Subject: Hot-swap exhaust fan for our rack server

Hello,

Our new rack server needs an 80 mm fan module in its rear wall. A failed fan must be changed from the aisle while the server runs, without tools. We need about 100,000 modules a year. It is a middle-priced product: cost matters, but not ahead of five years of continuous running in exhaust air of up to 60 °C.

Each module must carry off 250 W at a 15 °C air rise, against about 50 Pa. It gets 12 V and may draw 1 A. We want speed control and a speed signal. The fan inside must keep the standard 80 × 80 × 38 mm frame with holes on a 71.5 mm square, so that we can fit a second-source fan.

The bays are fixed. They sit at 82 mm pitch; allow 130 mm of height and 60 mm of depth overall, and 250 g. Measured from the bay's air axis:
- A ledge lies 43.5 mm below, with two 12 mm square holes 44 mm apart. It ends 12 mm aft of the hole centres and is cut away between them for fingers.
- The top edge of the opening is 62.8 mm above. The wall's inner face is 26.5 mm aft of the hole centres.
- A 2 × 2 power header at 4.2 mm pitch sits 50 mm above, between guide sleeves for 4.2 mm pins 29.4 mm apart. It may sit 0.4 mm off centre in any direction.

Ground must connect first. The release must be in our maroon and need no more than 20 N. A 50 N tug on a module that has not been released must not pull it apart. A 12 mm finger must not reach the blades from either face. Moulded plastics must be UL 94 V-0.

You know our shop: plastics moulding, with some small turned and pressed metal parts. Our moulds open in a straight line, with slides but no rotating cores, and final assembly is by hand.

Regards,
Server hardware purchasing

# The design

**What the bay and the heat ask for**

I start with the air. Carrying 250 W at a 15 °C rise takes 250 / (1.2 × 1005 × 15) = 0.0138 m³/s, about 29 CFM, against 50 Pa. An axial fan gives far less in a server than in free air, so I aim at 62 CFM free and 120 Pa shut off, at 5,000 rpm. A straight line between those points leaves just over 60 Pa at 29 CFM. The real curve will sag, and hot exhaust air is thinner, so this needs a test. At 60 °C air weighs 1.06 kg/m³, not 1.2: the flow becomes 33.1 CFM, and the line leaves 120 × 1.06 / 1.2 × (1 − 33.1 / 62) = 49 Pa, too little even before the sag.

The quickest layout would be one moulding that is both fan frame and bay insert. It loses because the customer wants to fit a second-source fan. So a standard fan goes into a separate carrier, held by four screws. The fan slides in from the side. The carrier can then have its rear grille moulded on, and the screws go in from the open front.

Thumbscrews would hold the module, but slowly. Instead, two pegs under the carrier stand in the ledge holes and a sprung tongue at the top catches behind the wall. The tongue belongs to a separate cap, because the release must be maroon and the carrier is black. The cap also closes the plug's hood after the plug has gone in from behind.

**Latch and plug**

The tongue is PC-ABS, 22 mm wide and 1.7 mm thick, free for 18.5 mm up to its tooth and about 25.5 mm up to the thumb lip. With a modulus of 2,400 MPa, lowering the tooth by its full 1.6 mm takes about 10.5 N at the lip. The root then sees 10.5 × 25.5 / 10.6 = 25 MPa. A rail stops the tongue after 1.9 mm at the tooth, so a hard thumb can't overbend it. A scoop under the floor gives the other finger its grip. The module tips aft on the ledge and lifts out.

The cap snaps onto two arms in the hood. A 50 N tug puts 25 N on each, 2.1 mm sideways and 1.75 mm up from the arm's middle, which makes about 12 MPa in a 7 × 2.4 mm section. The sideways offset bends the barb out of its window, so I lean the catching faces by 12° to draw it back in. A push on the cap goes through two ribs into the end of the hood and leaves the plug free.

A rigid plug would fight a header that is 0.4 mm out of place. Mine floats 0.5 mm each way, with its guide pins in slots of the hood's bulkhead. It is nylon, with four bought crimp sockets. The ground socket stands foremost, the supply 0.6 mm back and the two signals 1.2 mm back.

**Moving the air**

The impeller has seven blades on a 35 mm hub. At 62 CFM the air passes the 36 cm² annulus at about 8 m/s, while the tips move at 19.7 m/s. The blades therefore twist, from about 55° at the hub to 32° at the tip, measured from the plane of rotation. Seen along the axis they only just don't overlap, so a straight-opening mould can make them. More chord would need a rotating core.

Tips of 37.6 mm radius run 0.7 to 0.9 mm inside the drafted bore. Four struts carry the motor; with seven blades, the blades never all meet struts together. Frame and impeller are PBT with 30% glass, which stays stiff in warm exhaust air.

For the inlet guard I choose 1.6 mm steel wire. A PC-ABS rod of equal stiffness would be (210/2.4)^¼ ≈ 3 times as thick, nearly 5 mm, and would choke the inlet. Five rings at 7.4 mm pitch leave 5.8 mm gaps. Two V-shaped legs carry them, with their eyes clamped under the fan's own screws. The wire is bent, resistance-welded and then chromed.

**Five years on two small bearings**

A sleeve bearing is cheaper, but 44,000 hours in 60 °C air is hard on its oil. I use two shielded 3 × 8 × 4 ball bearings, 21 mm apart between centres, in a turned brass tube moulded into the frame. A spring of 0.4 mm wire with three active coils has a rate of about 1.26 N/mm. Compressed by 2.5 mm, it preloads both bearings with 3.2 N, well over the air's thrust of 120 Pa × 46 cm² = 0.55 N. In a knock it goes solid after 1.0 mm, before the 1.5 mm between hub and motor seat closes.

The motor is single-phase, with four poles, four coils and one Hall element. Three phases would start more readily but need more switches and a busier winding. The price of one phase is a dead point, so the air gap tapers from 1.1 to 0.4 mm along each pole shoe and parks the rotor off it. The stator is 24 interlocked 0.5 mm sheets, with nylon insulators at both ends and 72 turns of 0.36 mm wire on each pole. At 0.5 A that is 4.9 A/mm².

The rotor is a drawn steel cup with a bonded ferrite ring glued inside. A brass bush is staked into the cup and grips a hardened stainless shaft. The impeller is moulded over the cup.

**Making and assembling it**

At 100,000 a year, moulds, a progressive die and a drawing die pay for themselves. The carrier is drawn along the fan's axis, with slides for the side windows and underneath; the frame needs four slides between its flanges. Tube, bush and shaft are turned. Bearings, magnet, clip, screws, sockets and wire are bought.

The stack gets its insulators, terminals, coils and board, and is glued on the tube in the frame. The rotor is balanced with putty in two planes. Bearings, spring and rotor go in, and a clip on the shaft locks them. By hand, the guard goes into the carrier from the side, then the fan, then four screws. The plug goes in from behind and the cap snaps on.

**Against the request**

- Size: met. It is 80 mm wide at 82 mm pitch, 115 mm from pegs to thumb lip against 130 mm, and 53 mm deep over the guard against 60 mm.
- Ledge and wall: met at the bay's nominal sizes. The 11 mm pegs stand in the 12 mm holes, and the tooth overlaps the wall's edge by 64.1 − 62.8 = 1.3 mm.
- Mass: estimated at 210 g against 250 g; to be weighed.
- 250 W at 15 °C and 50 Pa: not met yet, as the sum for 60 °C falls short. The fan must turn faster; a fan curve taken hot must show by how much, and the current grows with the cube of the speed.
- Current: 0.5 A rated at 5,000 rpm. The driver is to limit the winding to 0.9 A, which allows at most (0.9 / 0.5)^⅓ = 1.2 times that speed; whether this is enough in hot air, the fan curve must show; at 0.9 A the winding carries 4.9 × 0.9 / 0.5 = 8.8 A/mm², and how hot that makes it in 60 °C air has still to be worked out; start-up, stall behaviour and Hall polarity are to be tested on a first sample.
- Speed control and speed signal: the plug has a contact for each; the driver board is drawn bare, so its circuit has still to be designed, and its handling of both is then to be tested on a first sample.
- Standard fan frame: met, 80 × 80 × 38 mm with 71.5 mm hole spacing.
- Swap without tools: to be tried in a bay. No step needs a tool, but the module has to tip in and out. Release force: met by calculation, at about 10.5 N against 20 N.
- 50 N tug: the stresses are low, but the hooked barbs need a pull test.
- Header 0.4 mm out: not met yet. For a module centred in the ledge holes, 0.5 mm of float is enough each way. Its skids reach 43.5 mm below the air axis, right down to the ledge; resting 0.2 mm low, it would have only 0.3 mm left upwards. One that stands off centre must be nudged across by the guide pins. The guide pins end 3.3 mm behind the plug's nose, so the sleeves must stand further forward than that. The bays are fixed, so the pins must instead reach past the nose, as far as the sleeves' depth allows. That depth is still to be had from the customer. The plug also arrives on an arc as the module tips in. Its nose is 24 mm fore of the ledge's aft edge and 93.5 mm above it, so with 8.5 mm still to go it stands about 8.5 × 24 / 93.5 = 2 mm high and leans 5°; longer pins meet the sleeves sooner still. The plug must therefore float 2 mm further down and be free to tilt; how it then hangs in the hood has still to be worked out. All of this is to be tried in a bay.
- Ground first: met, by 0.6 mm, and still by 0.3 mm at the worst end of the sockets' play. The tilt to be added must leave this lead: the supply socket is 4.2 mm above the ground's, so a plug leaning 4° with its top foremost would use it up.
- Finger, inlet side: met, with gaps of about 6 mm at most for a 12 mm finger.
- Finger, outlet side: met, whichever fan stands behind the grille. The widest gap is 30.1 − 19.9 = 10.2 mm against 12 mm, between ring and disc. All the bars cross one plane, so tilting a finger doesn't help it through. Each corner has a vane of its own, which leaves openings of about 9 mm; without it they would pass a 13 mm circle. The four vanes cost about 3% of the grille's open area.
- Five years at 60 °C: to be tested; the bearing grease will decide.
- V-0: met if the grades chosen are listed down to each part's thinnest wall, 0.6 mm in the insulators and about 0.28 mm at the bevelled tips of the plug's silos.
- Maroon release: the cap is maroon, but the customer's own shade has still to be asked for and matched.
- Cost: not costed.

**A fan too slow for hot air and a plug not yet free enough**

The model that follows still lacks the extra speed, the driver's circuit, the longer guide pins, and the plug's added float and tilt. All four hold up its release.

design.py (build123d, millimetres) builds the pieces and their assembly, and ends with product, the parts list, where each made piece names the folder of its shop programs. Its other words: bodies: what moves as one, the first standing still; joins: how the copies of a body hold; joints: a tree, each at 0 in the pose drawn; flexible: thin and springy; cables: drawn only; order: each copy with the way it comes from, and how far; show: about six seconds of the product at work; stands: false if it is held, hung or bolted down; mounted: what a wall, door or bench holds; part_of: the larger machine; in_place: wound, tied or threaded where it sits; limbs: a latch, tab or flap that bends as part of its piece; yearly: how many are made in a year; spec: the ratings, loads, sizes and flows of such a product; tools: tool points with their payload. Part 1 of 2:

FILE: design.py
"""Hot-swap rear exhaust fan module: an 80 x 38 brushless fan in a carrier with a latch cap and a blind-mate plug."""
from math import acos, atan, cos, degrees, radians, sin, sqrt, tan

from build123d import *


# Pieces are built as seen from behind: Z runs aft along the fan's axis from its inlet face, Y is up.
AXIS_HEIGHT = 51
DRAFT = 0.6
WALL = 2

# Fan frame: fan 80, holes on a 71.5 square
FAN, FAN_DEPTH, FAN_CORNER, FLANGE = 80, 38, 4, 4
HOLE_PITCH, HOLE_D, HOLE_WAIST, POST_R = 71.5, 4.5, 4.15, 3.3
BARREL_R, BARREL_Z, FLARE_R = 39.9, (8.5, 25), (44.7, 43.5)
BORE_R, BELL_R, BELL_DEPTH, OUTLET_R, MOUTH = 38.25, 44, 7, 42, 78
NOTCH_AT, NOTCH_D = (27, 38), 3
SEAT_Z, SEAT_R, SEAT_HOLLOW_R, BOSS_R, WELL_R = 29, 18.2, 16.6, 8.4, 8.5
LEAD_WINDOW, PIP_R, PIP_D = (3.5, 9.5), 7.6, 1.5
STRUTS, STRUT_ANGLE, STRUT_W, CHANNEL_W = 4, 75, 2, 2.9
SCREWS = [(x * HOLE_PITCH / 2, y * HOLE_PITCH / 2) for x in (-1, 1) for y in (-1, 1)]

# Impeller
HUB_Z, HUB_END, HUB_R, TIP_R, BLADES = 0.5, 27.5, 17.5, 37.6, 7
POCKETS, POCKET_R, POCKET_W, POCKET_ARC, POCKET_DEPTH = 12, 15, 2.4, 21, 1.5
BLADE_ROWS = [  # radius, leading edge (y, z), trailing edge (y, z), camber, thickness
    (15, (-4.3, 6), (8.2, 26.5), 1.6, 1.9),
    (26, (-10.3, 5), (11.5, 25.5), 1.8, 1.6),
    (38, (-19.5, 4), (13, 24), 1.6, 1.3)]
ROTOR_ANGLE = 198
PUTTY, PUTTY_ARC, PUTTY_ANGLE = 1, 18, 135

CUP_Z, CUP_END, CUP_R, CUP_T, CUP_BEND = 3, 24, 16.3, 0.8, 2.4
KEYS, KEY_R, KEY_D = 4, 9, 3
BUSH_NECK, BUSH_HEAD, BUSH_D, BUSH_BORE, BUSH_Z, BUSH_END = 5, 6, 8, 2.97, 2.4, 6.5
SHAFT_D, SHAFT_END, GROOVE_D, GROOVE_W = 2.99, 36.5, 2.3, 0.7  # the inner rings slide under the preload
MAGNET_Z, MAGNET_R, MAGNET_D = 6, 13.5, 30.96
BEARING_BORE, BEARING_D, BEARING_W, RING_T, BALL_D, CLIP_T = 3, 8, 4, 0.75, 1.6, 0.6  # bearing 693, clip DIN 6799
TUBE_Z, TUBE_END, TUBE_D, TUBE_FOOT_D, TUBE_BORE, TUBE_SEAT = 9.5, 34.5, 10, 11, 6.8, BEARING_D + 0.02
TUBE_GROOVE_Z, TUBE_GROOVE_W, TUBE_GROOVE_D = 31, 1.5, 10
SPRING_D, SPRING_WIRE, SPRING_COILS, SPRING_FREE = 4.3, 0.4, 3, 5.5  # it goes solid before any running gap closes
STACK_Z, STACK_BORE, LAMINATIONS, LAMINATION_T = TUBE_Z, 10.06, 24, 0.5
INTERLOCK_R, INTERLOCK_D, INTERLOCK_PIT, INTERLOCK_H = 8.5, 1, 0.98, 0.25
POLES, STATOR_R, SHOE_R, YOKE_R, TOOTH_W, SLOT_MOUTH, SLOT_CORNER, SHOE_TAPER = 4, 13.1, 11.6, 6.5, 3, 1.8, 0.3, 0.7
LINER, END_PLATE, SLEEVE_R = 0.75, 0.9, (5.7, 6.5)
COIL_T, COIL_GAP, COIL_WIRE, COIL_TURNS = 3.3, 2.2, 0.36, 72  # 2.3 ohm in all, and 4.9 A/mm2 at 0.5 A
TERMINAL_R, TERMINAL_D, TERMINAL_L, TERMINAL_HOLE, TERMINAL_GRIP, WRAP = 7.3, 0.8, 6.3, 0.71, 2.8, 1.5
BOARD_Z, BOARD_T, BOARD_D, BOARD_BORE, PIP_HOLE = 26.5, 1, 31, 11.6, PIP_D + 0.2
LEAD_D, LEAD_HOLE, LEAD_R, LEAD_STEP = 1.2, 1, 13.2, 11
STACK_END = STACK_Z + LAMINATIONS * LAMINATION_T
CLIP_END = TUBE_END + CLIP_T
COIL_R = (YOKE_R + LINER, SHOE_R - LINER)
TERMINAL_Z, WINDING_ANGLES, ANCHOR_ANGLES = BOARD_Z - WRAP - TERMINAL_GRIP, (225, 315), (45, 135)
TERMINALS = [(TERMINAL_R, angle) for angle in WINDING_ANGLES + ANCHOR_ANGLES]
LEAD_ANGLES = [STRUT_ANGLE + (k - 1.5) * LEAD_STEP for k in range(4)]

# Wire guard, and the usual fan screws, which form about three turns in the flange
WIRE, RING_R, RING_Z = 1.6, [8 + 7.4 * k for k in range(5)], -3.2
WELD_SET, APEX_R, EYE_R, EYE_ARC, NECK_R, CRANK_R, CRANK_ANGLE = 0.3, 7, 3.6, 300, 1.7, 2, 45
SCREW_D, SCREW_L, SCREW_HOLE, HEAD_D, HEAD_RIM, SINK_D = 5, 10, 5.2, 6.6, 0.2, 7
LEG_Z = RING_Z - WIRE + WELD_SET
NECK_ANGLE = degrees(acos(NECK_R / (NECK_R + EYE_R)))
CRANK_SLOPE = (-WIRE / 2 - LEG_Z - 2 * CRANK_R * (1 - cos(radians(CRANK_ANGLE)))) / sin(radians(CRANK_ANGLE))
LEG_RUN = (HOLE_PITCH / sqrt(2) - APEX_R - (NECK_R + EYE_R) * sin(radians(NECK_ANGLE))
           - 2 * CRANK_R * sin(radians(CRANK_ANGLE)) - CRANK_SLOPE * cos(radians(CRANK_ANGLE)))

# Carrier
HALF = FAN / 2
BAY_Y, BAY_TOP, BAY_Z, FLOOR_Y, RAIL_Y, SHOULDER_Y, FOOT_Y = 40.3, 40.8, 38.3, -42.3, 42.5, 50, -47.3
PAD_Z, PAD_X, PAD_TOP, FLOOR_FRONT = -4, 31, 43.3, 3.5
CHEEK_X, CHEEK_Z, CHEEK_CROWN, CHEEK_CORNER, FOOT_Z = 37.4, 45.6, 47.7, 5, 22
CHEEK_TOP = 49.3
HOOD_X, HOOD_Y, HOOD_CORNER, HOOD_WALL, HOOD_END, ROOF_SLOPE = 34.8, 59.2, 3, 2.3, 24, 1.6
GATE_X, ROOF_X, BULKHEAD_Y, BULKHEAD_Z = 10.3, 25.5, 44.7, (7.4, 9.6)
ARM_X, ARM_Y, BARB_Y, BARB, BARB_L, HOOK = (20.9, 23.3), (46.2, 53.2), (49.7, 53.2), 1.4, 3.5, 12
GUSSET_T, GUSSET_Z, LEAD_SLOT_Y, LEAD_SLOT_Z = 1.5, (1.5, 12), 44.5, 32.5
PLATE_Z, RIM, RIM_CORNER, RIM_Z, RIB = 40.2, 38.3, 11, 42.8, 1.8
DISC_R, DISC_Z, GRILLE_RING_R, VANES = 19.7, 46.6, 31, 4
LONG_VANE, SHORT_VANE = ((7, 17.3), (-14, 26.5), (-36, 32.3)), ((20.5, 23.2), (13, 30.5), (5, 38.3))
CORNER_VANE = (23.8, 20), (23.9, 29), (22, 38.2)  # keeps a 12 mm finger out of the corner
PEG_AT, PEG_W, PEG_TIP, PEG_RIB, PEG_KNEE = (22, 9.2), 11, 5.5, 3, -46
SCOOP_R, SCOOP_AT, SCOOP_Z = 22, (0, -27.2, 26), 24.5
SKID_X, SKID_W, SKID_Y = 32, 3, -43.5

# Latch cap
CAP_X, CAP_Y, CAP_CORNER, HUMP_X, HUMP_CORNER, CAP_EDGE = 37, 61.3, 5, 18.5, 4, 1
BACK_Z, BACK_R, BACK_SLOPE = 41.5, 450, 11
DECK_Z, DECK_SLOPE, VALLEY_Y, BOX_X, BOX_Y, BOX_Z = 16.5, 3.5, 48.5, 15, 58.7, 26.5
WINDOW_Y, WINDOW_Z = (49.5, 57), 22
TONGUE_W, TONGUE_T, TONGUE_RISE = 22, 1.7, 2.4
RAMP_Z, TOOTH_Z, TOOTH_H, TIP_Z, TIP_SWEEP, LIP_Y = 31, 35, 1.6, 44, 2.5, 64.4
TAB_X, TAB_Y, TAB_Z = (17, 23.3), (54.4, 56.4), 1.2
STOP_X, STOP_T, EAR_PLAY = 27, 1.3, 0.3
LATCH_PIVOT, LATCH_TRAVEL = DECK_Z + 0.3, TOOTH_H + 0.3
LATCH_ANGLE = degrees(atan(LATCH_TRAVEL / (TOOTH_Z - LATCH_PIVOT)))

# Plug: 2 x 2 power receptacle at 4.2 pitch, with blind-mate guide pins
PLUG_Y, PITCH, SILO, SILO_Z, BODY, BODY_Z = 50, 4.2, 3.6, -3, 9.6, (5.5, 16.6)
CAVITY, THROAT_Z, LEAD_IN = 2.1, (3.5, 6.2), 0.3
PIN_X, PIN_D, PIN_Z, FLOAT = 14.7, 4.2, 0.3, 0.5
EAR_X, EAR_Y, EAR_Z = 19.3, (43.2, 53.8), (9.7, 12)
CONTACT, CONTACT_Z, BLADE, CONTACT_BARBS, CONTACT_PLAY = 1.5, (-2.2, 14), 1.14, 2, 0.3
# Speed signal, speed command, ground and supply: place, and set-back, so that ground makes first and the signals last
CONTACTS = [(x * PITCH / 2, y * PITCH / 2, back) for x, y, back in ((1, -1, 1.2), (1, 1, 1.2), (-1, -1, 0), (-1, 1, 0.6))]

# Labels
FILM, BARCODE, BARCODE_Z, WARNING = 0.1, (40, 10), 16.5, (31, 12.5)
SEAL_D = 24  # hub label


def level(z):
    return Plane.XY.offset(z)


def span(a, b):
    """Middle and length of the stretch from a to b."""
    return (a + b) / 2, abs(b - a)


def corners(xs, ys):
    """A rectangle between two pairs of coordinates, for Polygon."""
    return (xs[0], ys[0]), (xs[1], ys[0]), (xs[1], ys[1]), (xs[0], ys[1])


def rise(length, angle=DRAFT):
    return length * tan(radians(angle))


def polar(r, angle):
    return r * cos(radians(angle)), r * sin(radians(angle))


def turned(*profile):
    """A solid of revolution about Z from (radius, z) corners."""
    with BuildPart() as body:
        with BuildSketch(Plane.XZ):
            Polygon(*profile, align=None)
        revolve(axis=Axis.Z)
    return body.part


def sleeve(inner_d, outer_d, z0, z1):
    return turned(*corners((inner_d / 2, outer_d / 2), (z0, z1)))


def block(xs, ys, zs):
    return Pos(min(xs), min(ys), min(zs)) * Solid.make_box(*(span(*s)[1] for s in (xs, ys, zs)))


def air_passage():
    """The bore with its bell mouth and outlet flare, both clipped by the square of the frame."""
    with BuildPart() as passage:
        add(turned((0, 0), (BELL_R, 0), (BORE_R + rise(SEAT_Z - BELL_DEPTH), BELL_DEPTH), (BORE_R, SEAT_Z), (OUTLET_R, FAN_DEPTH), (0, FAN_DEPTH)))
        for z, side in ((0, MOUTH), (SEAT_Z, 2 * BORE_R + 0.4), (FAN_DEPTH, MOUTH)):
            with BuildSketch(level(z)):
                Rectangle(side, side)
        loft(ruled=True, mode=Mode.INTERSECT)
    return passage.part


def seat_hollow():
    floor = FAN_DEPTH - WALL
    return turned((BOSS_R, SEAT_Z), (SEAT_HOLLOW_R, SEAT_Z), (SEAT_HOLLOW_R - 0.1, floor), (WELL_R + 1.7, floor), (WELL_R + 1.6, TUBE_END - 0.7), (BOSS_R + 0.1, TUBE_END - 2.3))


def lead_channel():
    """A window over the board's lead holes and a groove along the wide strut; its notch in the rim pinches the leads as a strain relief."""
    with BuildPart() as channel:
        with BuildSketch(level(FAN_DEPTH)):
            with PolarLocations(25, 1, STRUT_ANGLE):
                Rectangle(25, CHANNEL_W)
        extrude(amount=WALL + SEAT_Z - FAN_DEPTH, taper=DRAFT)
        with BuildSketch(level(FAN_DEPTH)):
            with PolarLocations(HALF, 1, STRUT_ANGLE):
                Rectangle(8, 2 * LEAD_D - 0.2)
        extrude(amount=-CHANNEL_W)
        with BuildSketch(level(FAN_DEPTH)):
            with PolarLocations((SEAL_D + LEAD_WINDOW[0]) / 2, 1, STRUT_ANGLE):
                RectangleRounded(*LEAD_WINDOW, 1)
        extrude(amount=-WALL, taper=DRAFT)
    return channel.part


def screw_holes():
    """Cored from both faces."""
    hole = turned((0, 0), (HOLE_D / 2, 0), (HOLE_WAIST / 2, FAN_DEPTH / 2), (HOLE_D / 2, FAN_DEPTH), (0, FAN_DEPTH))
    return [Pos(x, y) * hole for x, y in SCREWS]


def make_frame():
    rear = FAN_DEPTH - FLANGE
    with BuildPart() as frame:
        # Barrel between two flanges
        add(turned((0, 0), (60, 0), (60, FLANGE - 0.3), (FLARE_R[0], FLANGE), (BARREL_R, BARREL_Z[0]), (BARREL_R, BARREL_Z[1]),
                   (FLARE_R[1], rear), (60, rear + 0.3), (60, FAN_DEPTH), (0, FAN_DEPTH)))
        with BuildSketch():
            RectangleRounded(FAN, FAN, FAN_CORNER)
        extrude(amount=FAN_DEPTH, mode=Mode.INTERSECT)
        # Corner posts, each on a web
        with BuildSketch(level(1)):
            with PolarLocations(HOLE_PITCH / sqrt(2), 4, 45):
                Circle(POST_R)
                lug = polar(POST_R, 128)
                Polygon(lug, (-5, 0.8), (-12, 0.8), (-12, -0.8), (-5, -0.8), (lug[0], -lug[1]), align=None)
        extrude(amount=FAN_DEPTH - 2)
        # Motor seat on its struts, which run into the wall over their whole depth
        with BuildPart(mode=Mode.PRIVATE) as seat:
            add(turned((0, SEAT_Z), (SEAT_R, SEAT_Z), (SEAT_R - 0.1, FAN_DEPTH), (0, FAN_DEPTH)))
            with BuildSketch(level(SEAT_Z)):
                with PolarLocations(BELL_R / 2, STRUTS, STRUT_ANGLE):
                    Rectangle(BELL_R, STRUT_W)
                with PolarLocations(BELL_R / 2, 1, STRUT_ANGLE):
                    Rectangle(BELL_R, CHANNEL_W + 2.4)
            extrude(amount=FAN_DEPTH - SEAT_Z, taper=DRAFT)
        add(air_passage() - seat.part, mode=Mode.SUBTRACT)
        add([seat_hollow(), lead_channel(), make_tube()], mode=Mode.SUBTRACT)
        add(turned((0, SEAT_Z), (TUBE_BORE / 2 + 1, SEAT_Z), (TUBE_BORE / 2 + 1, TUBE_END), (WELL_R, TUBE_END), (WELL_R + 0.1, FAN_DEPTH), (0, FAN_DEPTH)), mode=Mode.SUBTRACT)
        # A pip enters the board, and keys the stator
        with BuildSketch(level(SEAT_Z)):
            with Locations((PIP_R, 0)):
                Circle(PIP_D / 2)
        extrude(amount=BOARD_Z - SEAT_Z, taper=DRAFT)
        # Screw holes; the post beside the spare lead notch is open at the top
        add(screw_holes(), mode=Mode.SUBTRACT)
        with BuildSketch(Plane.ZX.offset(HOLE_PITCH / 2)):
            Polygon(*corners((FLANGE, rear), (NOTCH_AT[0] + 3, HALF)), align=None)
        extrude(amount=FLANGE, taper=-DRAFT, mode=Mode.SUBTRACT)
        with BuildSketch():
            with Locations(NOTCH_AT):
                Circle(NOTCH_D / 2)
                Rectangle(NOTCH_D - 1, NOTCH_D, align=(Align.CENTER, Align.MIN))
        extrude(amount=FLANGE + 0.1, taper=DRAFT, mode=Mode.SUBTRACT)
    return frame.part


def camber_line(row, shift):
    """Three points across a blade at one radius; shift is -1 on its front, 0 in its middle and 1 on its back."""
    _, lead, trail, camber, thickness = row
    lead, trail = Vector(lead), Vector(trail)
    normal, edge = (trail - lead).normalized().rotate(Axis.Z, 90), Vector(0, shift * thickness / 2)
    return lead + edge, (lead + trail) / 2 + normal * (shift * thickness / 2 - camber), trail + edge


def blade_shadow():
    """All that lies behind a blade."""
    with BuildPart() as shadow:
        for row in BLADE_ROWS:
            lead, middle, trail = camber_line(row, 0)
            lead, trail = lead - (0.1, 0), trail + (0.1, 0)
            with BuildSketch(Plane.YZ.offset(row[0])):
                with BuildLine():
                    ThreePointArc(lead, middle, trail)
                    Polyline(trail, (trail.X, HUB_END + 1), (lead.X, HUB_END + 1), lead)
                make_face()
        loft()
    return shadow.part


def make_impeller():
    with BuildPart() as blade:
        for row in BLADE_ROWS:
            front, back = camber_line(row, -1), camber_line(row, 1)
            with BuildSketch(Plane.YZ.offset(row[0])):
                with BuildLine():
                    ThreePointArc(*front)
                    Line(front[2], back[2])
                    ThreePointArc(*back)
                    Line(back[0], front[0])
                make_face()
        loft()
        add(sleeve(2 * CUP_R + 1, 2 * TIP_R, 0, HUB_END), mode=Mode.INTERSECT)
    with BuildPart() as impeller:
        add(turned((0, HUB_Z), (HUB_R, HUB_Z), (HUB_R + rise(HUB_END, 1), HUB_END), (CUP_R + 0.2, HUB_END), (CUP_R, CUP_END), (0, CUP_END)))
        fillet(impeller.edges().sort_by(Axis.Z)[0], 0.6)
        # Behind each blade the hub's draft runs the other way
        root = HUB_R + rise(HUB_END, 1) + 0.05
        heel = blade_shadow() & turned((HUB_R - 0.5, 0), (root + rise(HUB_END, 1), 0), (root, HUB_END), (HUB_R - 0.5, HUB_END))
        with PolarLocations(0, BLADES):
            add(blade.part + heel)
        add([cup_form(0), rotor_insert()], mode=Mode.SUBTRACT)
        # The dimple of the gate, and pockets for balancing putty
        with BuildSketch(level(HUB_Z)):
            Circle(POCKET_R + POCKET_W / 2)
            Circle(POCKET_R - POCKET_W / 2, mode=Mode.SUBTRACT)
            with PolarLocations(POCKET_R, POCKETS, -ROTOR_ANGLE):
                Rectangle(2 * POCKET_W, POCKET_R * radians(360 / POCKETS - POCKET_ARC), mode=Mode.SUBTRACT)
        extrude(amount=POCKET_DEPTH, mode=Mode.SUBTRACT)
        add(turned((1, HUB_Z), (3.3, HUB_Z), (3, HUB_Z + 0.3), (1.2, HUB_Z + 0.3)), mode=Mode.SUBTRACT)
    return impeller.part


def make_putty():
    """One dab in a front pocket and one inside the hub's rear rim; the balancing machine gives each rotor's own amounts and angles."""
    outer = POCKET_R + POCKET_W / 2
    with BuildPart() as putty:
        with BuildSketch(Plane.XZ.rotated((0, 0, -PUTTY_ARC / 2))):
            Polygon(*corners((outer - PUTTY, outer), (0, PUTTY)), align=None)
        revolve(axis=Axis.Z, revolution_arc=PUTTY_ARC)
    return putty.part


def cup_form(offset):
    """The room inside the rotor cup, grown by offset."""
    with BuildPart() as form:
        add(turned(*corners((0, CUP_R - CUP_T + offset), (CUP_Z + CUP_T - offset, CUP_END))))
        fillet(form.edges().sort_by(Axis.Z)[0], CUP_BEND + offset)
    return form.part


def make_cup():
    with BuildPart() as cup:
        add(cup_form(CUP_T))
        add(cup_form(0), mode=Mode.SUBTRACT)
        with BuildSketch(level(CUP_Z)):
            Circle(BUSH_NECK / 2)
            with PolarLocations(KEY_R, KEYS):
                Circle(KEY_D / 2)
        extrude(amount=CUP_T, mode=Mode.SUBTRACT)
    return cup.part


def make_bush():
    """Its neck is staked over the cup with the shaft already in it."""
    bore, neck, head, flange = BUSH_BORE / 2, BUSH_NECK / 2, BUSH_HEAD / 2, BUSH_D / 2
    return turned((bore, BUSH_Z), (head, BUSH_Z), (head, CUP_Z), (neck, CUP_Z), (neck, CUP_Z + CUP_T), (flange, CUP_Z + CUP_T), (flange, BUSH_END), (bore, BUSH_END))


def make_shaft():
    """Knurled where the bush grips it, and pressed in to a depth stop."""
    with BuildPart() as shaft:
        add(turned(*corners((0, SHAFT_D / 2), (BUSH_Z, SHAFT_END))))
        chamfer(shaft.edges().filter_by(GeomType.CIRCLE), 0.2)
        add(sleeve(GROOVE_D, 2 * SHAFT_D, CLIP_END - GROOVE_W, CLIP_END), mode=Mode.SUBTRACT)
    return shaft.part


def rotor_insert():
    """Cup, bush and shaft, as they stand in the impeller's mould."""
    return make_cup() + make_bush() + make_shaft()


def make_tube():
    """Two seats for 693 bearings, with play for retaining compound; in the frame a groove holds it lengthwise and a knurl against turning."""
    seat, bore, nose, foot, groove = TUBE_SEAT / 2, TUBE_BORE / 2, TUBE_D / 2, TUBE_FOOT_D / 2, TUBE_GROOVE_D / 2
    front, rear, groove_end = TUBE_Z + BEARING_W, TUBE_END - BEARING_W, TUBE_GROOVE_Z + TUBE_GROOVE_W
    return turned((seat, TUBE_Z), (nose - 0.3, TUBE_Z), (nose, TUBE_Z + 0.3), (nose, STACK_END), (foot, STACK_END),
                  (foot, TUBE_GROOVE_Z), (groove, TUBE_GROOVE_Z), (groove, groove_end), (foot, groove_end), (foot, TUBE_END),
                  (seat, TUBE_END), (seat, rear), (bore, rear), (bore, front), (seat, front))


def stator_outline(outer_r, bore_r, grow):
    """Yoke, teeth and pole shoes, grown into the slots by grow."""
    with BuildSketch() as outline:
        Circle(outer_r)
        Circle(SHOE_R - grow, mode=Mode.SUBTRACT)
        with PolarLocations(SHOE_R, POLES, 45):
            Rectangle(6, SLOT_MOUTH, mode=Mode.SUBTRACT)
        with PolarLocations(0, 2, 0, 180):
            Rectangle(2 * SHOE_R, TOOTH_W + 2 * grow)
        Circle(YOKE_R + grow)
        Circle(bore_r, mode=Mode.SUBTRACT)
    return outline.sketch

def make_lamination():
    mouth = degrees(SLOT_MOUTH / 2 / STATOR_R)
    with BuildPart() as lamination:
        with BuildSketch() as outline:
            add(stator_outline(STATOR_R + 1, STACK_BORE / 2, 0))
            # The air gap narrows along each shoe in the way of running, so that the rotor parks about 6 degrees past dead centre
            with BuildSketch(mode=Mode.PRIVATE) as shoe:
                with BuildLine():
                    face = ThreePointArc(polar(STATOR_R, mouth - 45), polar(STATOR_R - SHOE_TAPER / 2, 0), polar(STATOR_R - SHOE_TAPER, 45 - mouth))
                    Polyline(face @ 1, polar(2 * STATOR_R, 45), polar(2 * STATOR_R, -45), face @ 0)
                make_face()
            with PolarLocations(0, POLES):
                add(shoe.sketch, mode=Mode.SUBTRACT)
            fillet([v for v in outline.vertices() if Vector(v).length > YOKE_R - 0.1], SLOT_CORNER)
        extrude(amount=LAMINATION_T)
        # Half-sheared interlocks: the die presses each sheet's pegs into the pits of the next
        with PolarLocations(INTERLOCK_R, POLES):
            add(turned(*corners((0, INTERLOCK_D / 2), (LAMINATION_T, LAMINATION_T + INTERLOCK_H))))
            add(turned(*corners((0, INTERLOCK_PIT / 2), (0, INTERLOCK_H))), mode=Mode.SUBTRACT)
    return lamination.part

def slot_outline(inset):
    """One slot between two teeth, made smaller all round by inset."""
    with BuildSketch() as slot:
        Circle(SHOE_R - inset)
        Circle(YOKE_R + inset, mode=Mode.SUBTRACT)
        Polygon(*corners(*2 * [(TOOTH_W / 2 + inset, SHOE_R)]), align=None, mode=Mode.INTERSECT)
        if inset < SLOT_CORNER:
            fillet(slot.vertices(), SLOT_CORNER)
    return slot.sketch


def insulator_sleeve(top):
    (inner, outer), lean = SLEEVE_R, rise(top)
    return turned((inner, END_PLATE), (outer, END_PLATE), (outer - lean, top), (inner + lean, top))


def insulator_form(sleeve_top):
    """Lies on an end of the stack at z = 0 and lines the slots to its middle."""
    depth = (STACK_END - STACK_Z) / 2 - 0.3
    with BuildPart() as liner:
        for root, tip, mode in ((0.02, 0.02 + rise(depth), Mode.ADD), (LINER, LINER - rise(depth), Mode.SUBTRACT)):
            loft([slot_outline(root).face(), level(-depth) * slot_outline(tip).face()], mode=mode)
        with BuildSketch():
            with PolarLocations(SHOE_R, 1, 45):
                Rectangle(6, SLOT_MOUTH)
        extrude(amount=-depth, taper=-DRAFT, mode=Mode.SUBTRACT)
    with BuildPart() as insulator:
        with BuildSketch():
            add(stator_outline(SHOE_R + 0.6, SLEEVE_R[0], LINER))
        extrude(amount=END_PLATE)
        with PolarLocations(0, POLES):
            add(liner.part)
        # Cheeks for the coils
        with BuildSketch(level(END_PLATE)):
            Circle(SHOE_R)
            Circle(COIL_R[1], mode=Mode.SUBTRACT)
            with PolarLocations(SHOE_R, POLES, 45):
                Rectangle(6, 2 * COIL_GAP, mode=Mode.SUBTRACT)
        extrude(amount=COIL_T, taper=DRAFT)
        add(insulator_sleeve(sleeve_top))
    return insulator.part


def make_front_insulator():
    return insulator_form(END_PLATE + COIL_T)


def make_insulator():
    """The rear one: the board lies on its sleeve, and is soldered to four terminals, two of which take the winding's ends."""
    with BuildPart() as insulator:
        add(insulator_form(BOARD_Z - STACK_END))
        with BuildSketch():
            with Locations(*[polar(*place) for place in TERMINALS]):
                Circle(COIL_GAP / 2)
        extrude(amount=BOARD_Z - STACK_END - WRAP, taper=DRAFT)
        with BuildSketch(level(TERMINAL_Z - STACK_END)):
            with Locations(*[polar(*place) for place in TERMINALS]):
                Circle(TERMINAL_HOLE / 2)
        extrude(amount=TERMINAL_L, mode=Mode.SUBTRACT)
        # Room for the last sheet's pegs
        with BuildSketch():
            with PolarLocations(INTERLOCK_R, POLES):
                Circle(INTERLOCK_D / 2 + 0.15)
        extrude(amount=INTERLOCK_H + 0.05, mode=Mode.SUBTRACT)
    return insulator.part


def make_coil():
    """It fills its half of two slots, but for the needle's lane."""
    core = (TOOTH_W + 2 * LINER, STACK_END - STACK_Z + 2 * END_PLATE)
    apex, reach = COIL_GAP / sqrt(2), COIL_R[1]
    with BuildPart() as coil:
        with BuildSketch():
            Circle(COIL_R[1])
            Circle(COIL_R[0], mode=Mode.SUBTRACT)
            Polygon((apex, 0), (apex + reach, -reach), (apex + reach, reach), align=None, mode=Mode.INTERSECT)
        extrude(amount=core[1] / 2 + COIL_T, both=True)
        with BuildSketch(Plane.YZ):
            RectangleRounded(core[0] + 3 * COIL_T, core[1] + 2 * COIL_T, 1.5 * COIL_T)
            Rectangle(*core, mode=Mode.SUBTRACT)
        extrude(amount=reach, mode=Mode.INTERSECT)
    return coil.part


def terminal_profile():
    r = TERMINAL_D / 2
    return (0, 0), (r - 0.1, 0), (r, 0.3), (r, TERMINAL_L), (0, TERMINAL_L)


def make_terminal():
    """Pointed, and knurled where the insulator grips it."""
    return turned(*terminal_profile())


def make_board():
    """It lies turned over: Hall element and bridge face the stator, and the pre-driver lies in the hollow of the seat."""
    with BuildPart() as board:
        with BuildSketch():
            Circle(BOARD_D / 2)
            Circle(BOARD_BORE / 2, mode=Mode.SUBTRACT)
            with Locations(*[polar(*place) for place in TERMINALS], *[polar(LEAD_R, 180 - a) for a in LEAD_ANGLES]):
                Circle(LEAD_HOLE / 2, mode=Mode.SUBTRACT)
            with Locations((-PIP_R, 0)):
                Circle(PIP_HOLE / 2, mode=Mode.SUBTRACT)
        extrude(amount=BOARD_T)
    return board.part


def make_magnet():
    """It seats on the bend of the cup's floor."""
    return sleeve(2 * MAGNET_R, MAGNET_D, MAGNET_Z, CUP_END)


def ball_track(play):
    return Pos(0, 0, BEARING_W / 2) * Torus((BEARING_BORE + BEARING_D) / 4, BALL_D / 2 + play)


def make_inner_ring():
    return sleeve(BEARING_BORE, BEARING_BORE + 2 * RING_T, 0, BEARING_W) - ball_track(0.02)


def make_outer_ring():
    """With its balls and shields."""
    lip, shield, rim = BEARING_BORE / 2 + RING_T + 0.05, BEARING_D / 2 - RING_T, BEARING_D / 2
    return ball_track(0) + turned((lip, 0.3), (shield, 0.3), (shield, 0), (rim, 0), (rim, BEARING_W), (shield, BEARING_W), (shield, BEARING_W - 0.3), (lip, BEARING_W - 0.3))


def make_spring():
    return sleeve(SPRING_D - 2 * SPRING_WIRE, SPRING_D, 0, TUBE_Z - BUSH_END)


def make_clip():
    with BuildPart() as clip:
        with BuildSketch():
            Circle(3)
            Circle(GROOVE_D / 2, mode=Mode.SUBTRACT)
            Rectangle(4, 1.94, align=(Align.MIN, Align.CENTER), mode=Mode.SUBTRACT)
        extrude(amount=CLIP_T)
    return clip.part


def make_ring(radius):
    """Butt-welded shut; the joint lies on a leg, whose weld takes both ends."""
    return Torus(radius, WIRE / 2)


def leg_path():
    """Half of a guard leg, outward from its apex: straight lengths, and bends by angle, radius and way."""
    moves = [(45, APEX_R, "in"), LEG_RUN, (CRANK_ANGLE, CRANK_R, "aft"), CRANK_SLOPE, (CRANK_ANGLE, CRANK_R, "fore"),
             (NECK_ANGLE, NECK_R, "in"), (EYE_ARC, EYE_R, "out")]
    point, heading, edges = Vector(APEX_R * (sqrt(2) - 1), 0, LEG_Z), Vector(0, 1, 0), []
    for move in moves:
        if isinstance(move, tuple):
            angle, radius, way = move
            side = heading.cross(Vector(0, 0, 1)).normalized()
            axis = {"in": Vector(0, 0, -1), "out": Vector(0, 0, 1), "aft": side, "fore": -side}[way]
            pivot = Axis(point + axis.cross(heading) * radius, axis)
            edges.append(Edge.make_three_point_arc(*(Vector(Vertex(point).rotate(pivot, a)) for a in (0, angle / 2, angle))))
        else:
            edges.append(Edge.make_line(point, point + heading * move))
        point, heading = edges[-1] @ 1, edges[-1] % 1
    return edges


def make_leg():
    """A V of wire on two diagonals, cranked down to an eye at each end."""
    edges = leg_path()
    with BuildPart() as leg:
        with BuildSketch(Plane(edges[0] @ 0, z_dir=(0, 1, 0))):
            Circle(WIRE / 2)
        sweep(path=Wire(edges))
        mirror(about=Plane.XZ)
    return leg.part


def make_screw():
    """The top of its head lies at z = 0."""
    cone = HEAD_RIM + (HEAD_D - SCREW_D) / 2
    with BuildPart() as screw:
        add(turned((0, 0), (HEAD_D / 2, 0), (HEAD_D / 2, -HEAD_RIM), (SCREW_D / 2, -cone), (SCREW_D / 2, 1 - SCREW_L), (SCREW_D / 2 - 0.7, -SCREW_L), (0, -SCREW_L)))
        for plane in (Plane.XZ, Plane.YZ):
            with BuildSketch(plane):
                Polygon((-2, 0), (-0.6, -2.2), (0.6, -2.2), (2, 0), align=None)
            extrude(amount=0.45, both=True, mode=Mode.SUBTRACT)
    return screw.part


def fan_bay():
    """The room for fan and guard eyes, open to both sides."""
    with BuildPart() as bay:
        with BuildSketch(Plane.YZ):
            Polygon(*corners((-BAY_Y, BAY_TOP), (rise(HOLE_PITCH / 2) - WIRE, BAY_Z)), align=None)
        extrude(amount=HALF + 1, both=True, taper=-DRAFT)
    return bay.part


def lead_slot():
    """The leads pass under the far shoulder as the fan slides in"""
    with BuildPart() as slot:
        with BuildSketch(Plane.YZ.offset(-PAD_X)) as mouth:
            Polygon(*corners((BAY_Y, LEAD_SLOT_Y), (LEAD_SLOT_Z, BAY_Z)), align=None)
            fillet(mouth.vertices().group_by(Axis.X)[-1], 1.5)
        extrude(amount=PAD_X - HALF - 1, taper=-DRAFT)
    return slot.part


def rear_grille():
    """A hollow disc on swept vanes, a ring and a rim."""
    base = BAY_Z - 0.2
    with BuildPart() as grille:
        for points, top in ((LONG_VANE, DISC_Z), (SHORT_VANE, RIM_Z), (CORNER_VANE, RIM_Z)):
            with BuildPart(mode=Mode.PRIVATE) as vane:
                for z, width in ((base, RIB), (top, RIB - 2 * rise(top - base, 1))):
                    with BuildSketch(level(z)):
                        SlotArc(Edge.make_three_point_arc(*points), width)
                loft()
            with PolarLocations(0, VANES):
                add(vane.part)
        add(turned((0, base), (52, base), (52, RIM_Z - 0.8), (DISC_R, DISC_Z), (0, DISC_Z)), mode=Mode.INTERSECT)
        inner, outer = GRILLE_RING_R - RIB / 2, GRILLE_RING_R + RIB / 2
        add(turned((inner, base), (outer, base), (outer - 0.1, RIM_Z), (inner + 0.1, RIM_Z)))
        with BuildPart() as disc:
            add(turned((0, base), (DISC_R + 0.2, base), (DISC_R, DISC_Z), (0, DISC_Z)))
            fillet(disc.edges().sort_by(Axis.Z)[-1], 0.8)
        add(disc_hollow(), mode=Mode.SUBTRACT)
        with BuildPart() as rim:
            with BuildSketch(level(base)):
                Polygon(*corners((-CHEEK_X - 1, CHEEK_X + 1), (FLOOR_Y, RAIL_Y)), align=None)
            extrude(amount=PLATE_Z - base)
            with BuildSketch(level(base)):
                RectangleRounded(2 * RIM + RIB, 2 * RIM + RIB, RIM_CORNER + RIB)
            extrude(amount=RIM_Z - base, taper=1)
            with BuildSketch(level(base)):
                RectangleRounded(2 * RIM - RIB, 2 * RIM - RIB, RIM_CORNER)
            extrude(amount=RIM_Z - base, taper=-1, mode=Mode.SUBTRACT)
    return grille.part


def disc_hollow():
    return turned((0, BAY_Z - 1), (DISC_R - RIB + 0.2, BAY_Z - 1), (DISC_R - RIB, DISC_Z - WALL), (0, DISC_Z - WALL))


def hood_room():
    with BuildPart() as room:
        with BuildSketch():
            Polygon(*corners((HOOD_WALL - HOOD_X, HOOD_X - HOOD_WALL), (BAY_Y - 3, HOOD_Y - HOOD_WALL)), align=None)
        extrude(amount=BAY_Z + 1, taper=1)
    return room.part


def make_carrier():
    front, back = BULKHEAD_Z
    with BuildPart() as carrier:
        # Shoulder and hood
        with BuildSketch(Plane.YZ):
            Polygon((BAY_Y - 1, 0), (SHOULDER_Y, 0), (CHEEK_TOP, BAY_Z), (BAY_Y - 1, BAY_Z), align=None)
        extrude(amount=HALF)
        with BuildSketch(level(WALL)):
            Polygon(*corners((-CHEEK_X, CHEEK_X), (RAIL_Y + rise(BAY_Z), 70)), align=None)
        extrude(amount=CHEEK_Z, taper=-DRAFT, mode=Mode.SUBTRACT)
        with BuildSketch() as hood:
            Polygon(*corners((-HOOD_X, HOOD_X), (BAY_Y, HOOD_Y)), align=None)
            fillet(hood.vertices().group_by(Axis.Y)[-1], HOOD_CORNER)
        extrude(amount=HOOD_END, taper=ROOF_SLOPE)
        add(hood_room(), mode=Mode.SUBTRACT)
        with BuildSketch(Plane.ZX.offset(TAB_Y[0])):
            Polygon((0, 0), (0, GATE_X), (back, GATE_X + 0.1), (back, ROOF_X), (HOOD_END, ROOF_X + 0.3), (HOOD_END, 0), align=None)
        extrude(amount=10, mode=Mode.SUBTRACT)
        # Behind the bulkhead the hood's draft runs the other way
        wall = HOOD_WALL + rise(back, 1)
        with BuildSketch(level(back)):
            Polygon(*corners((0, HOOD_X - wall), (RAIL_Y + 0.3, HOOD_Y - wall)), align=None)
        extrude(amount=HOOD_END - back, taper=-DRAFT, mode=Mode.SUBTRACT)
        # Bulkhead on roof and side wall, with a slot in which a guide pin floats and a window for the cap's tab
        with BuildSketch(level(front)) as bulkhead:
            Polygon(*corners((GATE_X + 0.1, HOOD_X - 1.5), (BULKHEAD_Y, HOOD_Y - 1)), align=None)
            fillet(bulkhead.vertices().group_by(Axis.Y)[0].sort_by(Axis.X)[0], 1.5)
            with Locations((0, PLUG_Y)):
                SlotCenterToCenter(2 * PIN_X, PIN_D + 2 * FLOAT, mode=Mode.SUBTRACT)
            Polygon(*corners((TAB_X[0] - 0.3, TAB_X[1] + 0.3), (TAB_Y[0] - 0.2, HOOD_Y - HOOD_WALL + 0.2)), align=None, mode=Mode.SUBTRACT)
            Polygon(*corners((ARM_X[0] - 2, ARM_X[0]), BARB_Y), align=None, mode=Mode.SUBTRACT)
        extrude(amount=back - front)
        # Snap arm for the cap's window; its barb is hooked, so that a pull draws it in
        catch = WINDOW_Z + 0.1
        with BuildPart():
            with BuildSketch(Plane.ZX.offset(ARM_Y[0])):
                Polygon((back, ARM_X[0]), (catch + rise(BARB - 0.15, HOOK), ARM_X[0] - 0.15), (catch, ARM_X[0] - BARB), (catch + 0.5, ARM_X[0] - BARB + 0.02),
                        (catch + BARB_L, ARM_X[0] + 0.3), (catch + BARB_L, ARM_X[1] - 0.2), (back, ARM_X[1]), align=None)
            extrude(amount=ARM_Y[1] - ARM_Y[0])
            with BuildSketch(level(back)):
                Polygon(*corners((0, HALF), ARM_Y), align=None)
            extrude(amount=catch, taper=DRAFT, mode=Mode.INTERSECT)
            with BuildSketch(level(back)):
                Polygon(*corners((0, ARM_X[0]), (BULKHEAD_Y, BARB_Y[0])), align=None)
            extrude(amount=catch, taper=-DRAFT, mode=Mode.SUBTRACT)
        # Two gussets tie the arm's root to the side wall
        with BuildPart():
            with BuildSketch(level(back)):
                for y in (ARM_Y[0], ARM_Y[1] - GUSSET_T):
                    Polygon(*corners((0, HALF), (y, y + GUSSET_T)), align=None)
            extrude(amount=HOOD_END - back, taper=DRAFT)
            with BuildSketch(Plane.ZX):
                root, side = ARM_X[1] - 0.5, HOOD_X - 1.5
                Polygon((back, root), (back + GUSSET_Z[0], root), (back + GUSSET_Z[1], side), (back, side), align=None)
            extrude(amount=HOOD_Y, mode=Mode.INTERSECT)
        # Cheek with its crowned edge, and the foot under the floor
        with BuildPart() as cheek:
            with BuildSketch(Plane.YZ.offset(CHEEK_X)) as outline:
                with BuildLine():
                    Polyline((FOOT_Y, CHEEK_Z), (FOOT_Y, BAY_Z), (CHEEK_TOP, BAY_Z), (CHEEK_TOP, CHEEK_Z))
                    ThreePointArc((CHEEK_TOP, CHEEK_Z), ((FOOT_Y + CHEEK_TOP) / 2, CHEEK_CROWN), (FOOT_Y, CHEEK_Z))
                make_face()
                fillet(outline.vertices().group_by(Axis.Y)[-1], CHEEK_CORNER)
            extrude(amount=HALF - CHEEK_X)
            with BuildSketch(level(WALL)):
                Rectangle(2 * CHEEK_X, 120)
            extrude(amount=CHEEK_CROWN, taper=-DRAFT, mode=Mode.SUBTRACT)
            fillet([e for e in cheek.edges() if e.center().Z > RIM_Z and e.length > CHEEK_CORNER], 0.7)
        with BuildSketch(Plane.XZ.offset(-FLOOR_Y - 0.5)):
            Polygon((CHEEK_X - 0.3, FOOT_Z), (CHEEK_X + 1.4, FOOT_Z), (CHEEK_X + 1.4, PLATE_Z), (CHEEK_X - 0.3, PLATE_Z), align=None)
        extrude(amount=FLOOR_Y + 0.5 - FOOT_Y, taper=DRAFT)
        # Floor with its skid, and the two screw pads
        with BuildSketch(Plane.YZ):
            Polygon((-BAY_Y, FLOOR_FRONT), (-BAY_Y, PLATE_Z), (FLOOR_Y, PLATE_Z), (FLOOR_Y - 0.4, FLOOR_FRONT), align=None)
        extrude(amount=HALF)
        with BuildSketch(Plane.YZ.offset(PAD_X)) as pads:
            Polygon((-PAD_X, PAD_Z), (-PAD_X, FLOOR_FRONT), (FLOOR_Y - 0.4, FLOOR_FRONT), (FLOOR_Y - 0.4, PAD_Z), align=None)
            Polygon((PAD_X, PAD_Z), (PAD_TOP, PAD_Z), (PAD_TOP + 0.1, 0), (PAD_X, 0), align=None)
            for k, radius in ((0, 1), (-1, 3)):
                fillet(pads.vertices().group_by(Axis.Y)[0].sort_by(Axis.X)[k], radius)
        extrude(amount=HALF - PAD_X)
        add(fan_bay(), mode=Mode.SUBTRACT)
        # The upper pads are necked to clear the hood's core
        with BuildSketch():
            neck = HOOD_X - HOOD_WALL + 0.05
            Polygon((PAD_X, BAY_Y - 3), (neck, BAY_Y), (neck, SHOULDER_Y), (PAD_X, SHOULDER_Y), align=None)
        extrude(amount=PAD_Z, mode=Mode.SUBTRACT)
        fillet([e for e in carrier.edges() if abs(e.center().X - PAD_X) + abs(abs(e.center().Y) - PAD_X) < 0.01], HOLE_PITCH / 2 - PAD_X)
        with Locations(Plane.XY.offset(PAD_Z).reverse()), Locations((HOLE_PITCH / 2, HOLE_PITCH / 2), (HOLE_PITCH / 2, -HOLE_PITCH / 2)):
            CounterSinkHole(SCREW_HOLE / 2, SINK_D / 2, -PAD_Z, 90)
        add(block((SKID_X - SKID_W / 2 + 0.6, SKID_X + SKID_W / 2), (SKID_Y, FLOOR_Y), (PAD_Z + 1, FOOT_Z)))
        # Peg of two crossed ribs, and finger scoop
        for plane in (Plane.XY, Plane.ZY):
            with BuildSketch(Plane((PEG_AT[0], 0, PEG_AT[1]), plane.x_dir, plane.z_dir)):
                Polygon((0, FLOOR_Y), (0, -AXIS_HEIGHT), (PEG_TIP / 2, -AXIS_HEIGHT), (PEG_W / 2 - 0.1, PEG_KNEE), (PEG_W / 2, FLOOR_Y), align=None)
                mirror(about=Plane.YZ)
            extrude(amount=PEG_RIB / 2, both=True)
        with BuildPart() as scoop:
            with Locations(SCOOP_AT):
                Sphere(SCOOP_R)
                Sphere(SCOOP_R - WALL, mode=Mode.SUBTRACT)
            add(block((0, HALF), (-AXIS_HEIGHT, FLOOR_Y + 0.5), (0, SCOOP_Z)), mode=Mode.INTERSECT)
        split(bisect_by=Plane.YZ)
        mirror(about=Plane.YZ)
        add(rear_grille() - fan_bay())
        add(lead_slot(), mode=Mode.SUBTRACT)
    return carrier.part


def cap_form(inset):
    """The cap's outside, or with inset its inside: two humps, the deck between them, the plug's box and the valley."""
    low, front, top = RAIL_Y + 0.2 - inset, -inset, CAP_Y - inset
    with BuildPart() as form:
        with BuildPart() as hump:
            for z in (front, BACK_Z):
                with BuildSketch(level(z)) as section:
                    y, lean = top - rise(z, ROOF_SLOPE), rise(top - low)
                    Polygon((HUMP_X + inset - lean / 2, low), (CAP_X - inset + lean, low), (CAP_X - inset, y), (HUMP_X + inset + lean / 2, y), align=None)
                    for k, radius in ((0, HUMP_CORNER), (-1, CAP_CORNER)):
                        fillet(section.vertices().group_by(Axis.Y)[-1].sort_by(Axis.X)[k], radius - inset)
            loft()
            if not inset:
                fillet([e for e in hump.faces().sort_by(Axis.Z)[0].edges() if e.center().Y > low + 1], CAP_EDGE)
        end, slope = DECK_Z - inset, ROOF_SLOPE if inset else DECK_SLOPE
        with BuildSketch(Plane.YZ) as deck:
            Polygon((low, front), (top - 0.05 - rise(front, slope), front), (top - 0.05 - rise(end, slope), end), (low, end + 0.2), align=None)
            if not inset:
                fillet(deck.vertices().group_by(Axis.X)[-1], CAP_EDGE + 0.1)
        extrude(amount=HUMP_X + HUMP_CORNER + 1)
        for x, y, z in ((BOX_X, BOX_Y, BOX_Z), (HUMP_X + WALL + 1 + inset, VALLEY_Y, BACK_Z + 2 * inset)):
            for depth in (DECK_Z - 3, z - inset):
                high = y - inset - rise(depth - DECK_Z, 1)
                with BuildSketch(Plane((0, high, depth), x_dir=(1, 0, 0), z_dir=(0, rise(1, 1), 1))):
                    Polygon((0, low - high), (x - inset + 0.2, low - high), (x - inset, 0), (0, 0), align=None)
            loft()
        with Locations(Plane.ZX.offset(low)), Locations((BACK_Z - inset - BACK_R + rise(inset, BACK_SLOPE), 0)):
            Cone(BACK_R, BACK_R - rise(30, BACK_SLOPE), 30, rotation=(0, 0, 180), align=(Align.CENTER, Align.CENTER, Align.MIN), mode=Mode.INTERSECT)
    return form.part

def tongue_top(z):
    return CAP_Y - 0.2 + rise(z - 1.5, TONGUE_RISE)


def hook_plane(x, z):
    return Plane((x, 0, z), z_dir=(-rise(1, HOOK), 0, 1))


def hump_window():
    """Its front edge leans like the barb that catches on it."""
    with BuildPart() as window:
        with BuildSketch(level(WINDOW_Z - 1)):
            Polygon(*corners((BOX_X + 1, HUMP_X + WALL + 0.3), WINDOW_Y), align=None)
        extrude(amount=BACK_Z, taper=-DRAFT)
        split(bisect_by=hook_plane(HUMP_X + WALL, WINDOW_Z))
    return window.part


def shoulder_room():
    """Under the cap's skirt, which ends on the carrier's shoulder."""
    with BuildPart() as room:
        with BuildSketch(Plane.YZ.offset(HUMP_X + WALL + 0.5)):
            Polygon((RAIL_Y, 0), (SHOULDER_Y, 0), (SHOULDER_Y, BAY_Z - 1), (RAIL_Y, BAY_Z - 0.8), align=None)
        extrude(amount=HALF)
    return room.part

def make_cap():
    half = TONGUE_W / 2
    with BuildPart() as cap:
        add(cap_form(0))
        add([cap_form(WALL), hump_window()], mode=Mode.SUBTRACT)
        add(shoulder_room(), mode=Mode.SUBTRACT)
        # Tongue, with its tooth and thumb lip
        with BuildPart() as tongue:
            with BuildSketch(Plane.YZ):
                Polygon((CAP_Y - 1.4, 1.5), (tongue_top(DECK_Z) - TONGUE_T, DECK_Z), (tongue_top(TIP_Z) - TONGUE_T, TIP_Z), (tongue_top(TIP_Z), TIP_Z), (tongue_top(TOOTH_Z), TOOTH_Z + 0.5),
                        (tongue_top(TOOTH_Z) + TOOTH_H, TOOTH_Z + 0.4), (tongue_top(TOOTH_Z) + TOOTH_H, TOOTH_Z - 0.1), (tongue_top(RAMP_Z), RAMP_Z), (tongue_top(1.5), 1.5), align=None)
            extrude(amount=half, both=True)
            with BuildSketch(Plane.ZX.offset(BOX_Y)) as plan:
                with BuildLine():
                    Polyline((TIP_Z - TIP_SWEEP, half), (0, half), (0, -half), (TIP_Z - TIP_SWEEP, -half))
                    ThreePointArc((TIP_Z - TIP_SWEEP, -half), (TIP_Z, 0), (TIP_Z - TIP_SWEEP, half))
                make_face()
                fillet(plan.vertices().group_by(Axis.X)[-1], 2)
            extrude(amount=10, mode=Mode.INTERSECT)
        with BuildPart() as lip:
            with BuildSketch(Plane.ZX.offset(tongue_top(TOOTH_Z) - 0.5)):
                end = TIP_Z - TIP_SWEEP - 0.6
                SlotArc(Edge.make_three_point_arc((end, 1.2 - half), (TIP_Z - 1.1, 0), (end, half - 1.2)), WALL)
            extrude(amount=LIP_Y - tongue_top(TOOTH_Z) + 0.5)
            fillet(lip.faces().sort_by(Axis.Y)[-1].edges(), 0.7)
        # A rail on a gusset stops the tongue under its tooth
        stop = tongue_top(TOOTH_Z) - TONGUE_T - LATCH_TRAVEL
        with BuildSketch(level(TOOTH_Z)):
            Polygon(*corners((-0.8, 0.8), (stop - 1.8, stop)), align=None)
        extrude(amount=DECK_Z - 0.5 - TOOTH_Z, taper=-DRAFT)
        for z, side, foot in ((BOX_Z - 1, 0.8, VALLEY_Y - 1), (TOOTH_Z - 0.5, 0.7, stop - 1.5)):
            with BuildSketch(level(z)):
                Polygon(*corners((-side, side), (foot, stop - 1)), align=None)
        loft()
        # Tab under the hood's roof
        with BuildSketch(Plane.YZ.offset(TAB_X[0])):
            Polygon((TAB_Y[0] + 0.4, TAB_Z), (TAB_Y[1], TAB_Z), (TAB_Y[1] + 0.15, DECK_Z - 1), (TAB_Y[0], DECK_Z - 1), (TAB_Y[0], TAB_Z + 0.8), align=None)
        extrude(amount=TAB_X[1] - TAB_X[0])
        with BuildSketch(Plane.ZX.offset(VALLEY_Y - WALL)):
            Polygon(*corners((EAR_Z[1] + EAR_PLAY, DECK_Z - 1), (BOX_X - WALL + 0.4, BOX_X - 0.1)), align=None)
        extrude(amount=CAP_Y - VALLEY_Y + 0.5, taper=-DRAFT)
        # A rib across the hump seats on the end of the hood, so that a push on the cap leaves the plug free
        with BuildPart():
            seat = HOOD_END + rise(HOOD_Y - 1 - SHOULDER_Y)
            with BuildSketch(Plane.ZX.offset(SHOULDER_Y)):
                Polygon(*corners((seat, seat + STOP_T), (STOP_X, CAP_X)), align=None)
            extrude(amount=CAP_Y - SHOULDER_Y, taper=-DRAFT)
            add(cap_form(WALL / 2), mode=Mode.INTERSECT)
        split(bisect_by=Plane.YZ)
        mirror(about=Plane.YZ)
    return cap.part


def make_plug():
    """Each silo has a lead-in, and the two keyed ones have chamfers."""
    with BuildPart() as plug:
        with BuildSketch(level(EAR_Z[0])) as ears:
            Polygon(*corners((-EAR_X, EAR_X), (EAR_Y[0] - PLUG_Y, EAR_Y[1] - PLUG_Y)), align=None)
            fillet(ears.vertices(), 1.5)
        extrude(amount=EAR_Z[1] - EAR_Z[0])
        for z in BODY_Z:
            with BuildSketch(level(EAR_Z[0])):
                RectangleRounded(BODY, BODY, 0.5)
            extrude(amount=z - EAR_Z[0], taper=DRAFT)
        for x, y, _ in CONTACTS:
            with BuildPart():
                with BuildSketch(level(BODY_Z[0])) as silo:
                    with Locations((x, y)):
                        Rectangle(SILO, SILO)
                    if x * y > 0:
                        chamfer(silo.vertices().group_by(Axis.Y)[0], 0.7)
                extrude(amount=SILO_Z - BODY_Z[0], taper=DRAFT)
                tip = SILO - 2 * (rise(BODY_Z[0] - SILO_Z) + LEAD_IN)
                with BuildSketch(level(SILO_Z)):
                    with Locations((x, y)):
                        Rectangle(tip, tip)
                extrude(amount=BODY_Z[0] - SILO_Z, taper=-30, mode=Mode.INTERSECT)
        # Guide pins, each with a gusset
        r = PIN_D / 2
        pin = turned((0, PIN_Z + 0.3), (r - 0.9, PIN_Z), (r - 0.6, PIN_Z), (r - 0.1, PIN_Z + 0.6), (r, EAR_Z[0]), (0, EAR_Z[0]))
        core = turned((0, PIN_Z + 3), (0.85, PIN_Z + 3), (0.95, EAR_Z[1]), (0, EAR_Z[1]))
        for side in (-1, 1):
            with BuildSketch(Plane.XZ):
                Polygon((side * (PIN_X - 1), EAR_Z[0]), (side * (PIN_X - 1), 3.5), (side * (GATE_X + 0.5), EAR_Z[0]), align=None)
            extrude(amount=0.8, both=True)
            with Locations((side * PIN_X, 0)):
                add(pin)
                add(core, mode=Mode.SUBTRACT)
        # Contact cavities: a throat between two rooms holds barbs and stop tabs
        for x, y, back in CONTACTS:
            front, rear = (z + back for z in THROAT_Z)
            for z0, z1, side, taper in ((front, SILO_Z, CAVITY, DRAFT), (front, rear, CONTACT + 0.05, 0), (rear, BODY_Z[1], CAVITY + 0.5, DRAFT)):
                with BuildSketch(level(z0)):
                    with Locations((x, y)):
                        Rectangle(side, side)
                extrude(amount=z1 - z0, taper=-taper, mode=Mode.SUBTRACT)
    return plug.part


def make_contact():
    """A slit box socket for a 1.14 square pin, with two barbs, stop tabs and a crimp barrel"""
    half, wide, barb, stop = CONTACT / 2, CONTACT_BARBS / 2, THROAT_Z[0], THROAT_Z[1] + CONTACT_PLAY
    with BuildPart() as contact:
        with BuildSketch(Plane.XZ):
            Polygon((0, CONTACT_Z[0]), (half, CONTACT_Z[0]), (half, barb - 2.5), (wide, barb), (half, barb), (half, stop),
                    (wide, stop), (wide, stop + 1), (half, stop + 1), (half, CONTACT_Z[1]), (0, CONTACT_Z[1]), align=None)
            mirror(about=Plane.YZ)
        extrude(amount=half, both=True)
        add([block((-BLADE / 2, BLADE / 2), (-BLADE / 2, BLADE / 2), CONTACT_Z), block((-0.35, 0.35), (0, half), CONTACT_Z)], mode=Mode.SUBTRACT)
    return contact.part


def make_barcode_label():
    with BuildPart() as label:
        arc = degrees(BARCODE[0] / (BARREL_R + FILM / 2))
        with BuildSketch(Plane.XZ.rotated((0, 0, -arc / 2))):
            with Locations((BARREL_R + FILM / 2, 0)):
                Rectangle(FILM, BARCODE[1])
        revolve(axis=Axis.Z, revolution_arc=arc)
        fillet(label.edges().sort_by(SortBy.LENGTH)[:4], 1)
    return label.part


def make_warning_label():
    with BuildPart() as label:
        with BuildSketch():
            RectangleRounded(*WARNING, 0.5)
        extrude(amount=FILM)
    return label.part


def make_hub_label():
    return turned(*corners((0, SEAL_D / 2), (0, FILM)))


MODULE = Plane((0, 0, AXIS_HEIGHT), x_dir=(-1, 0, 0), z_dir=(0, 1, 0)).location


def at(z=0, angle=0, x=0, y=0):
    """A place in the module, turned about its own axis."""
    return MODULE * Pos(x, y, z) * Rot(0, 0, angle)
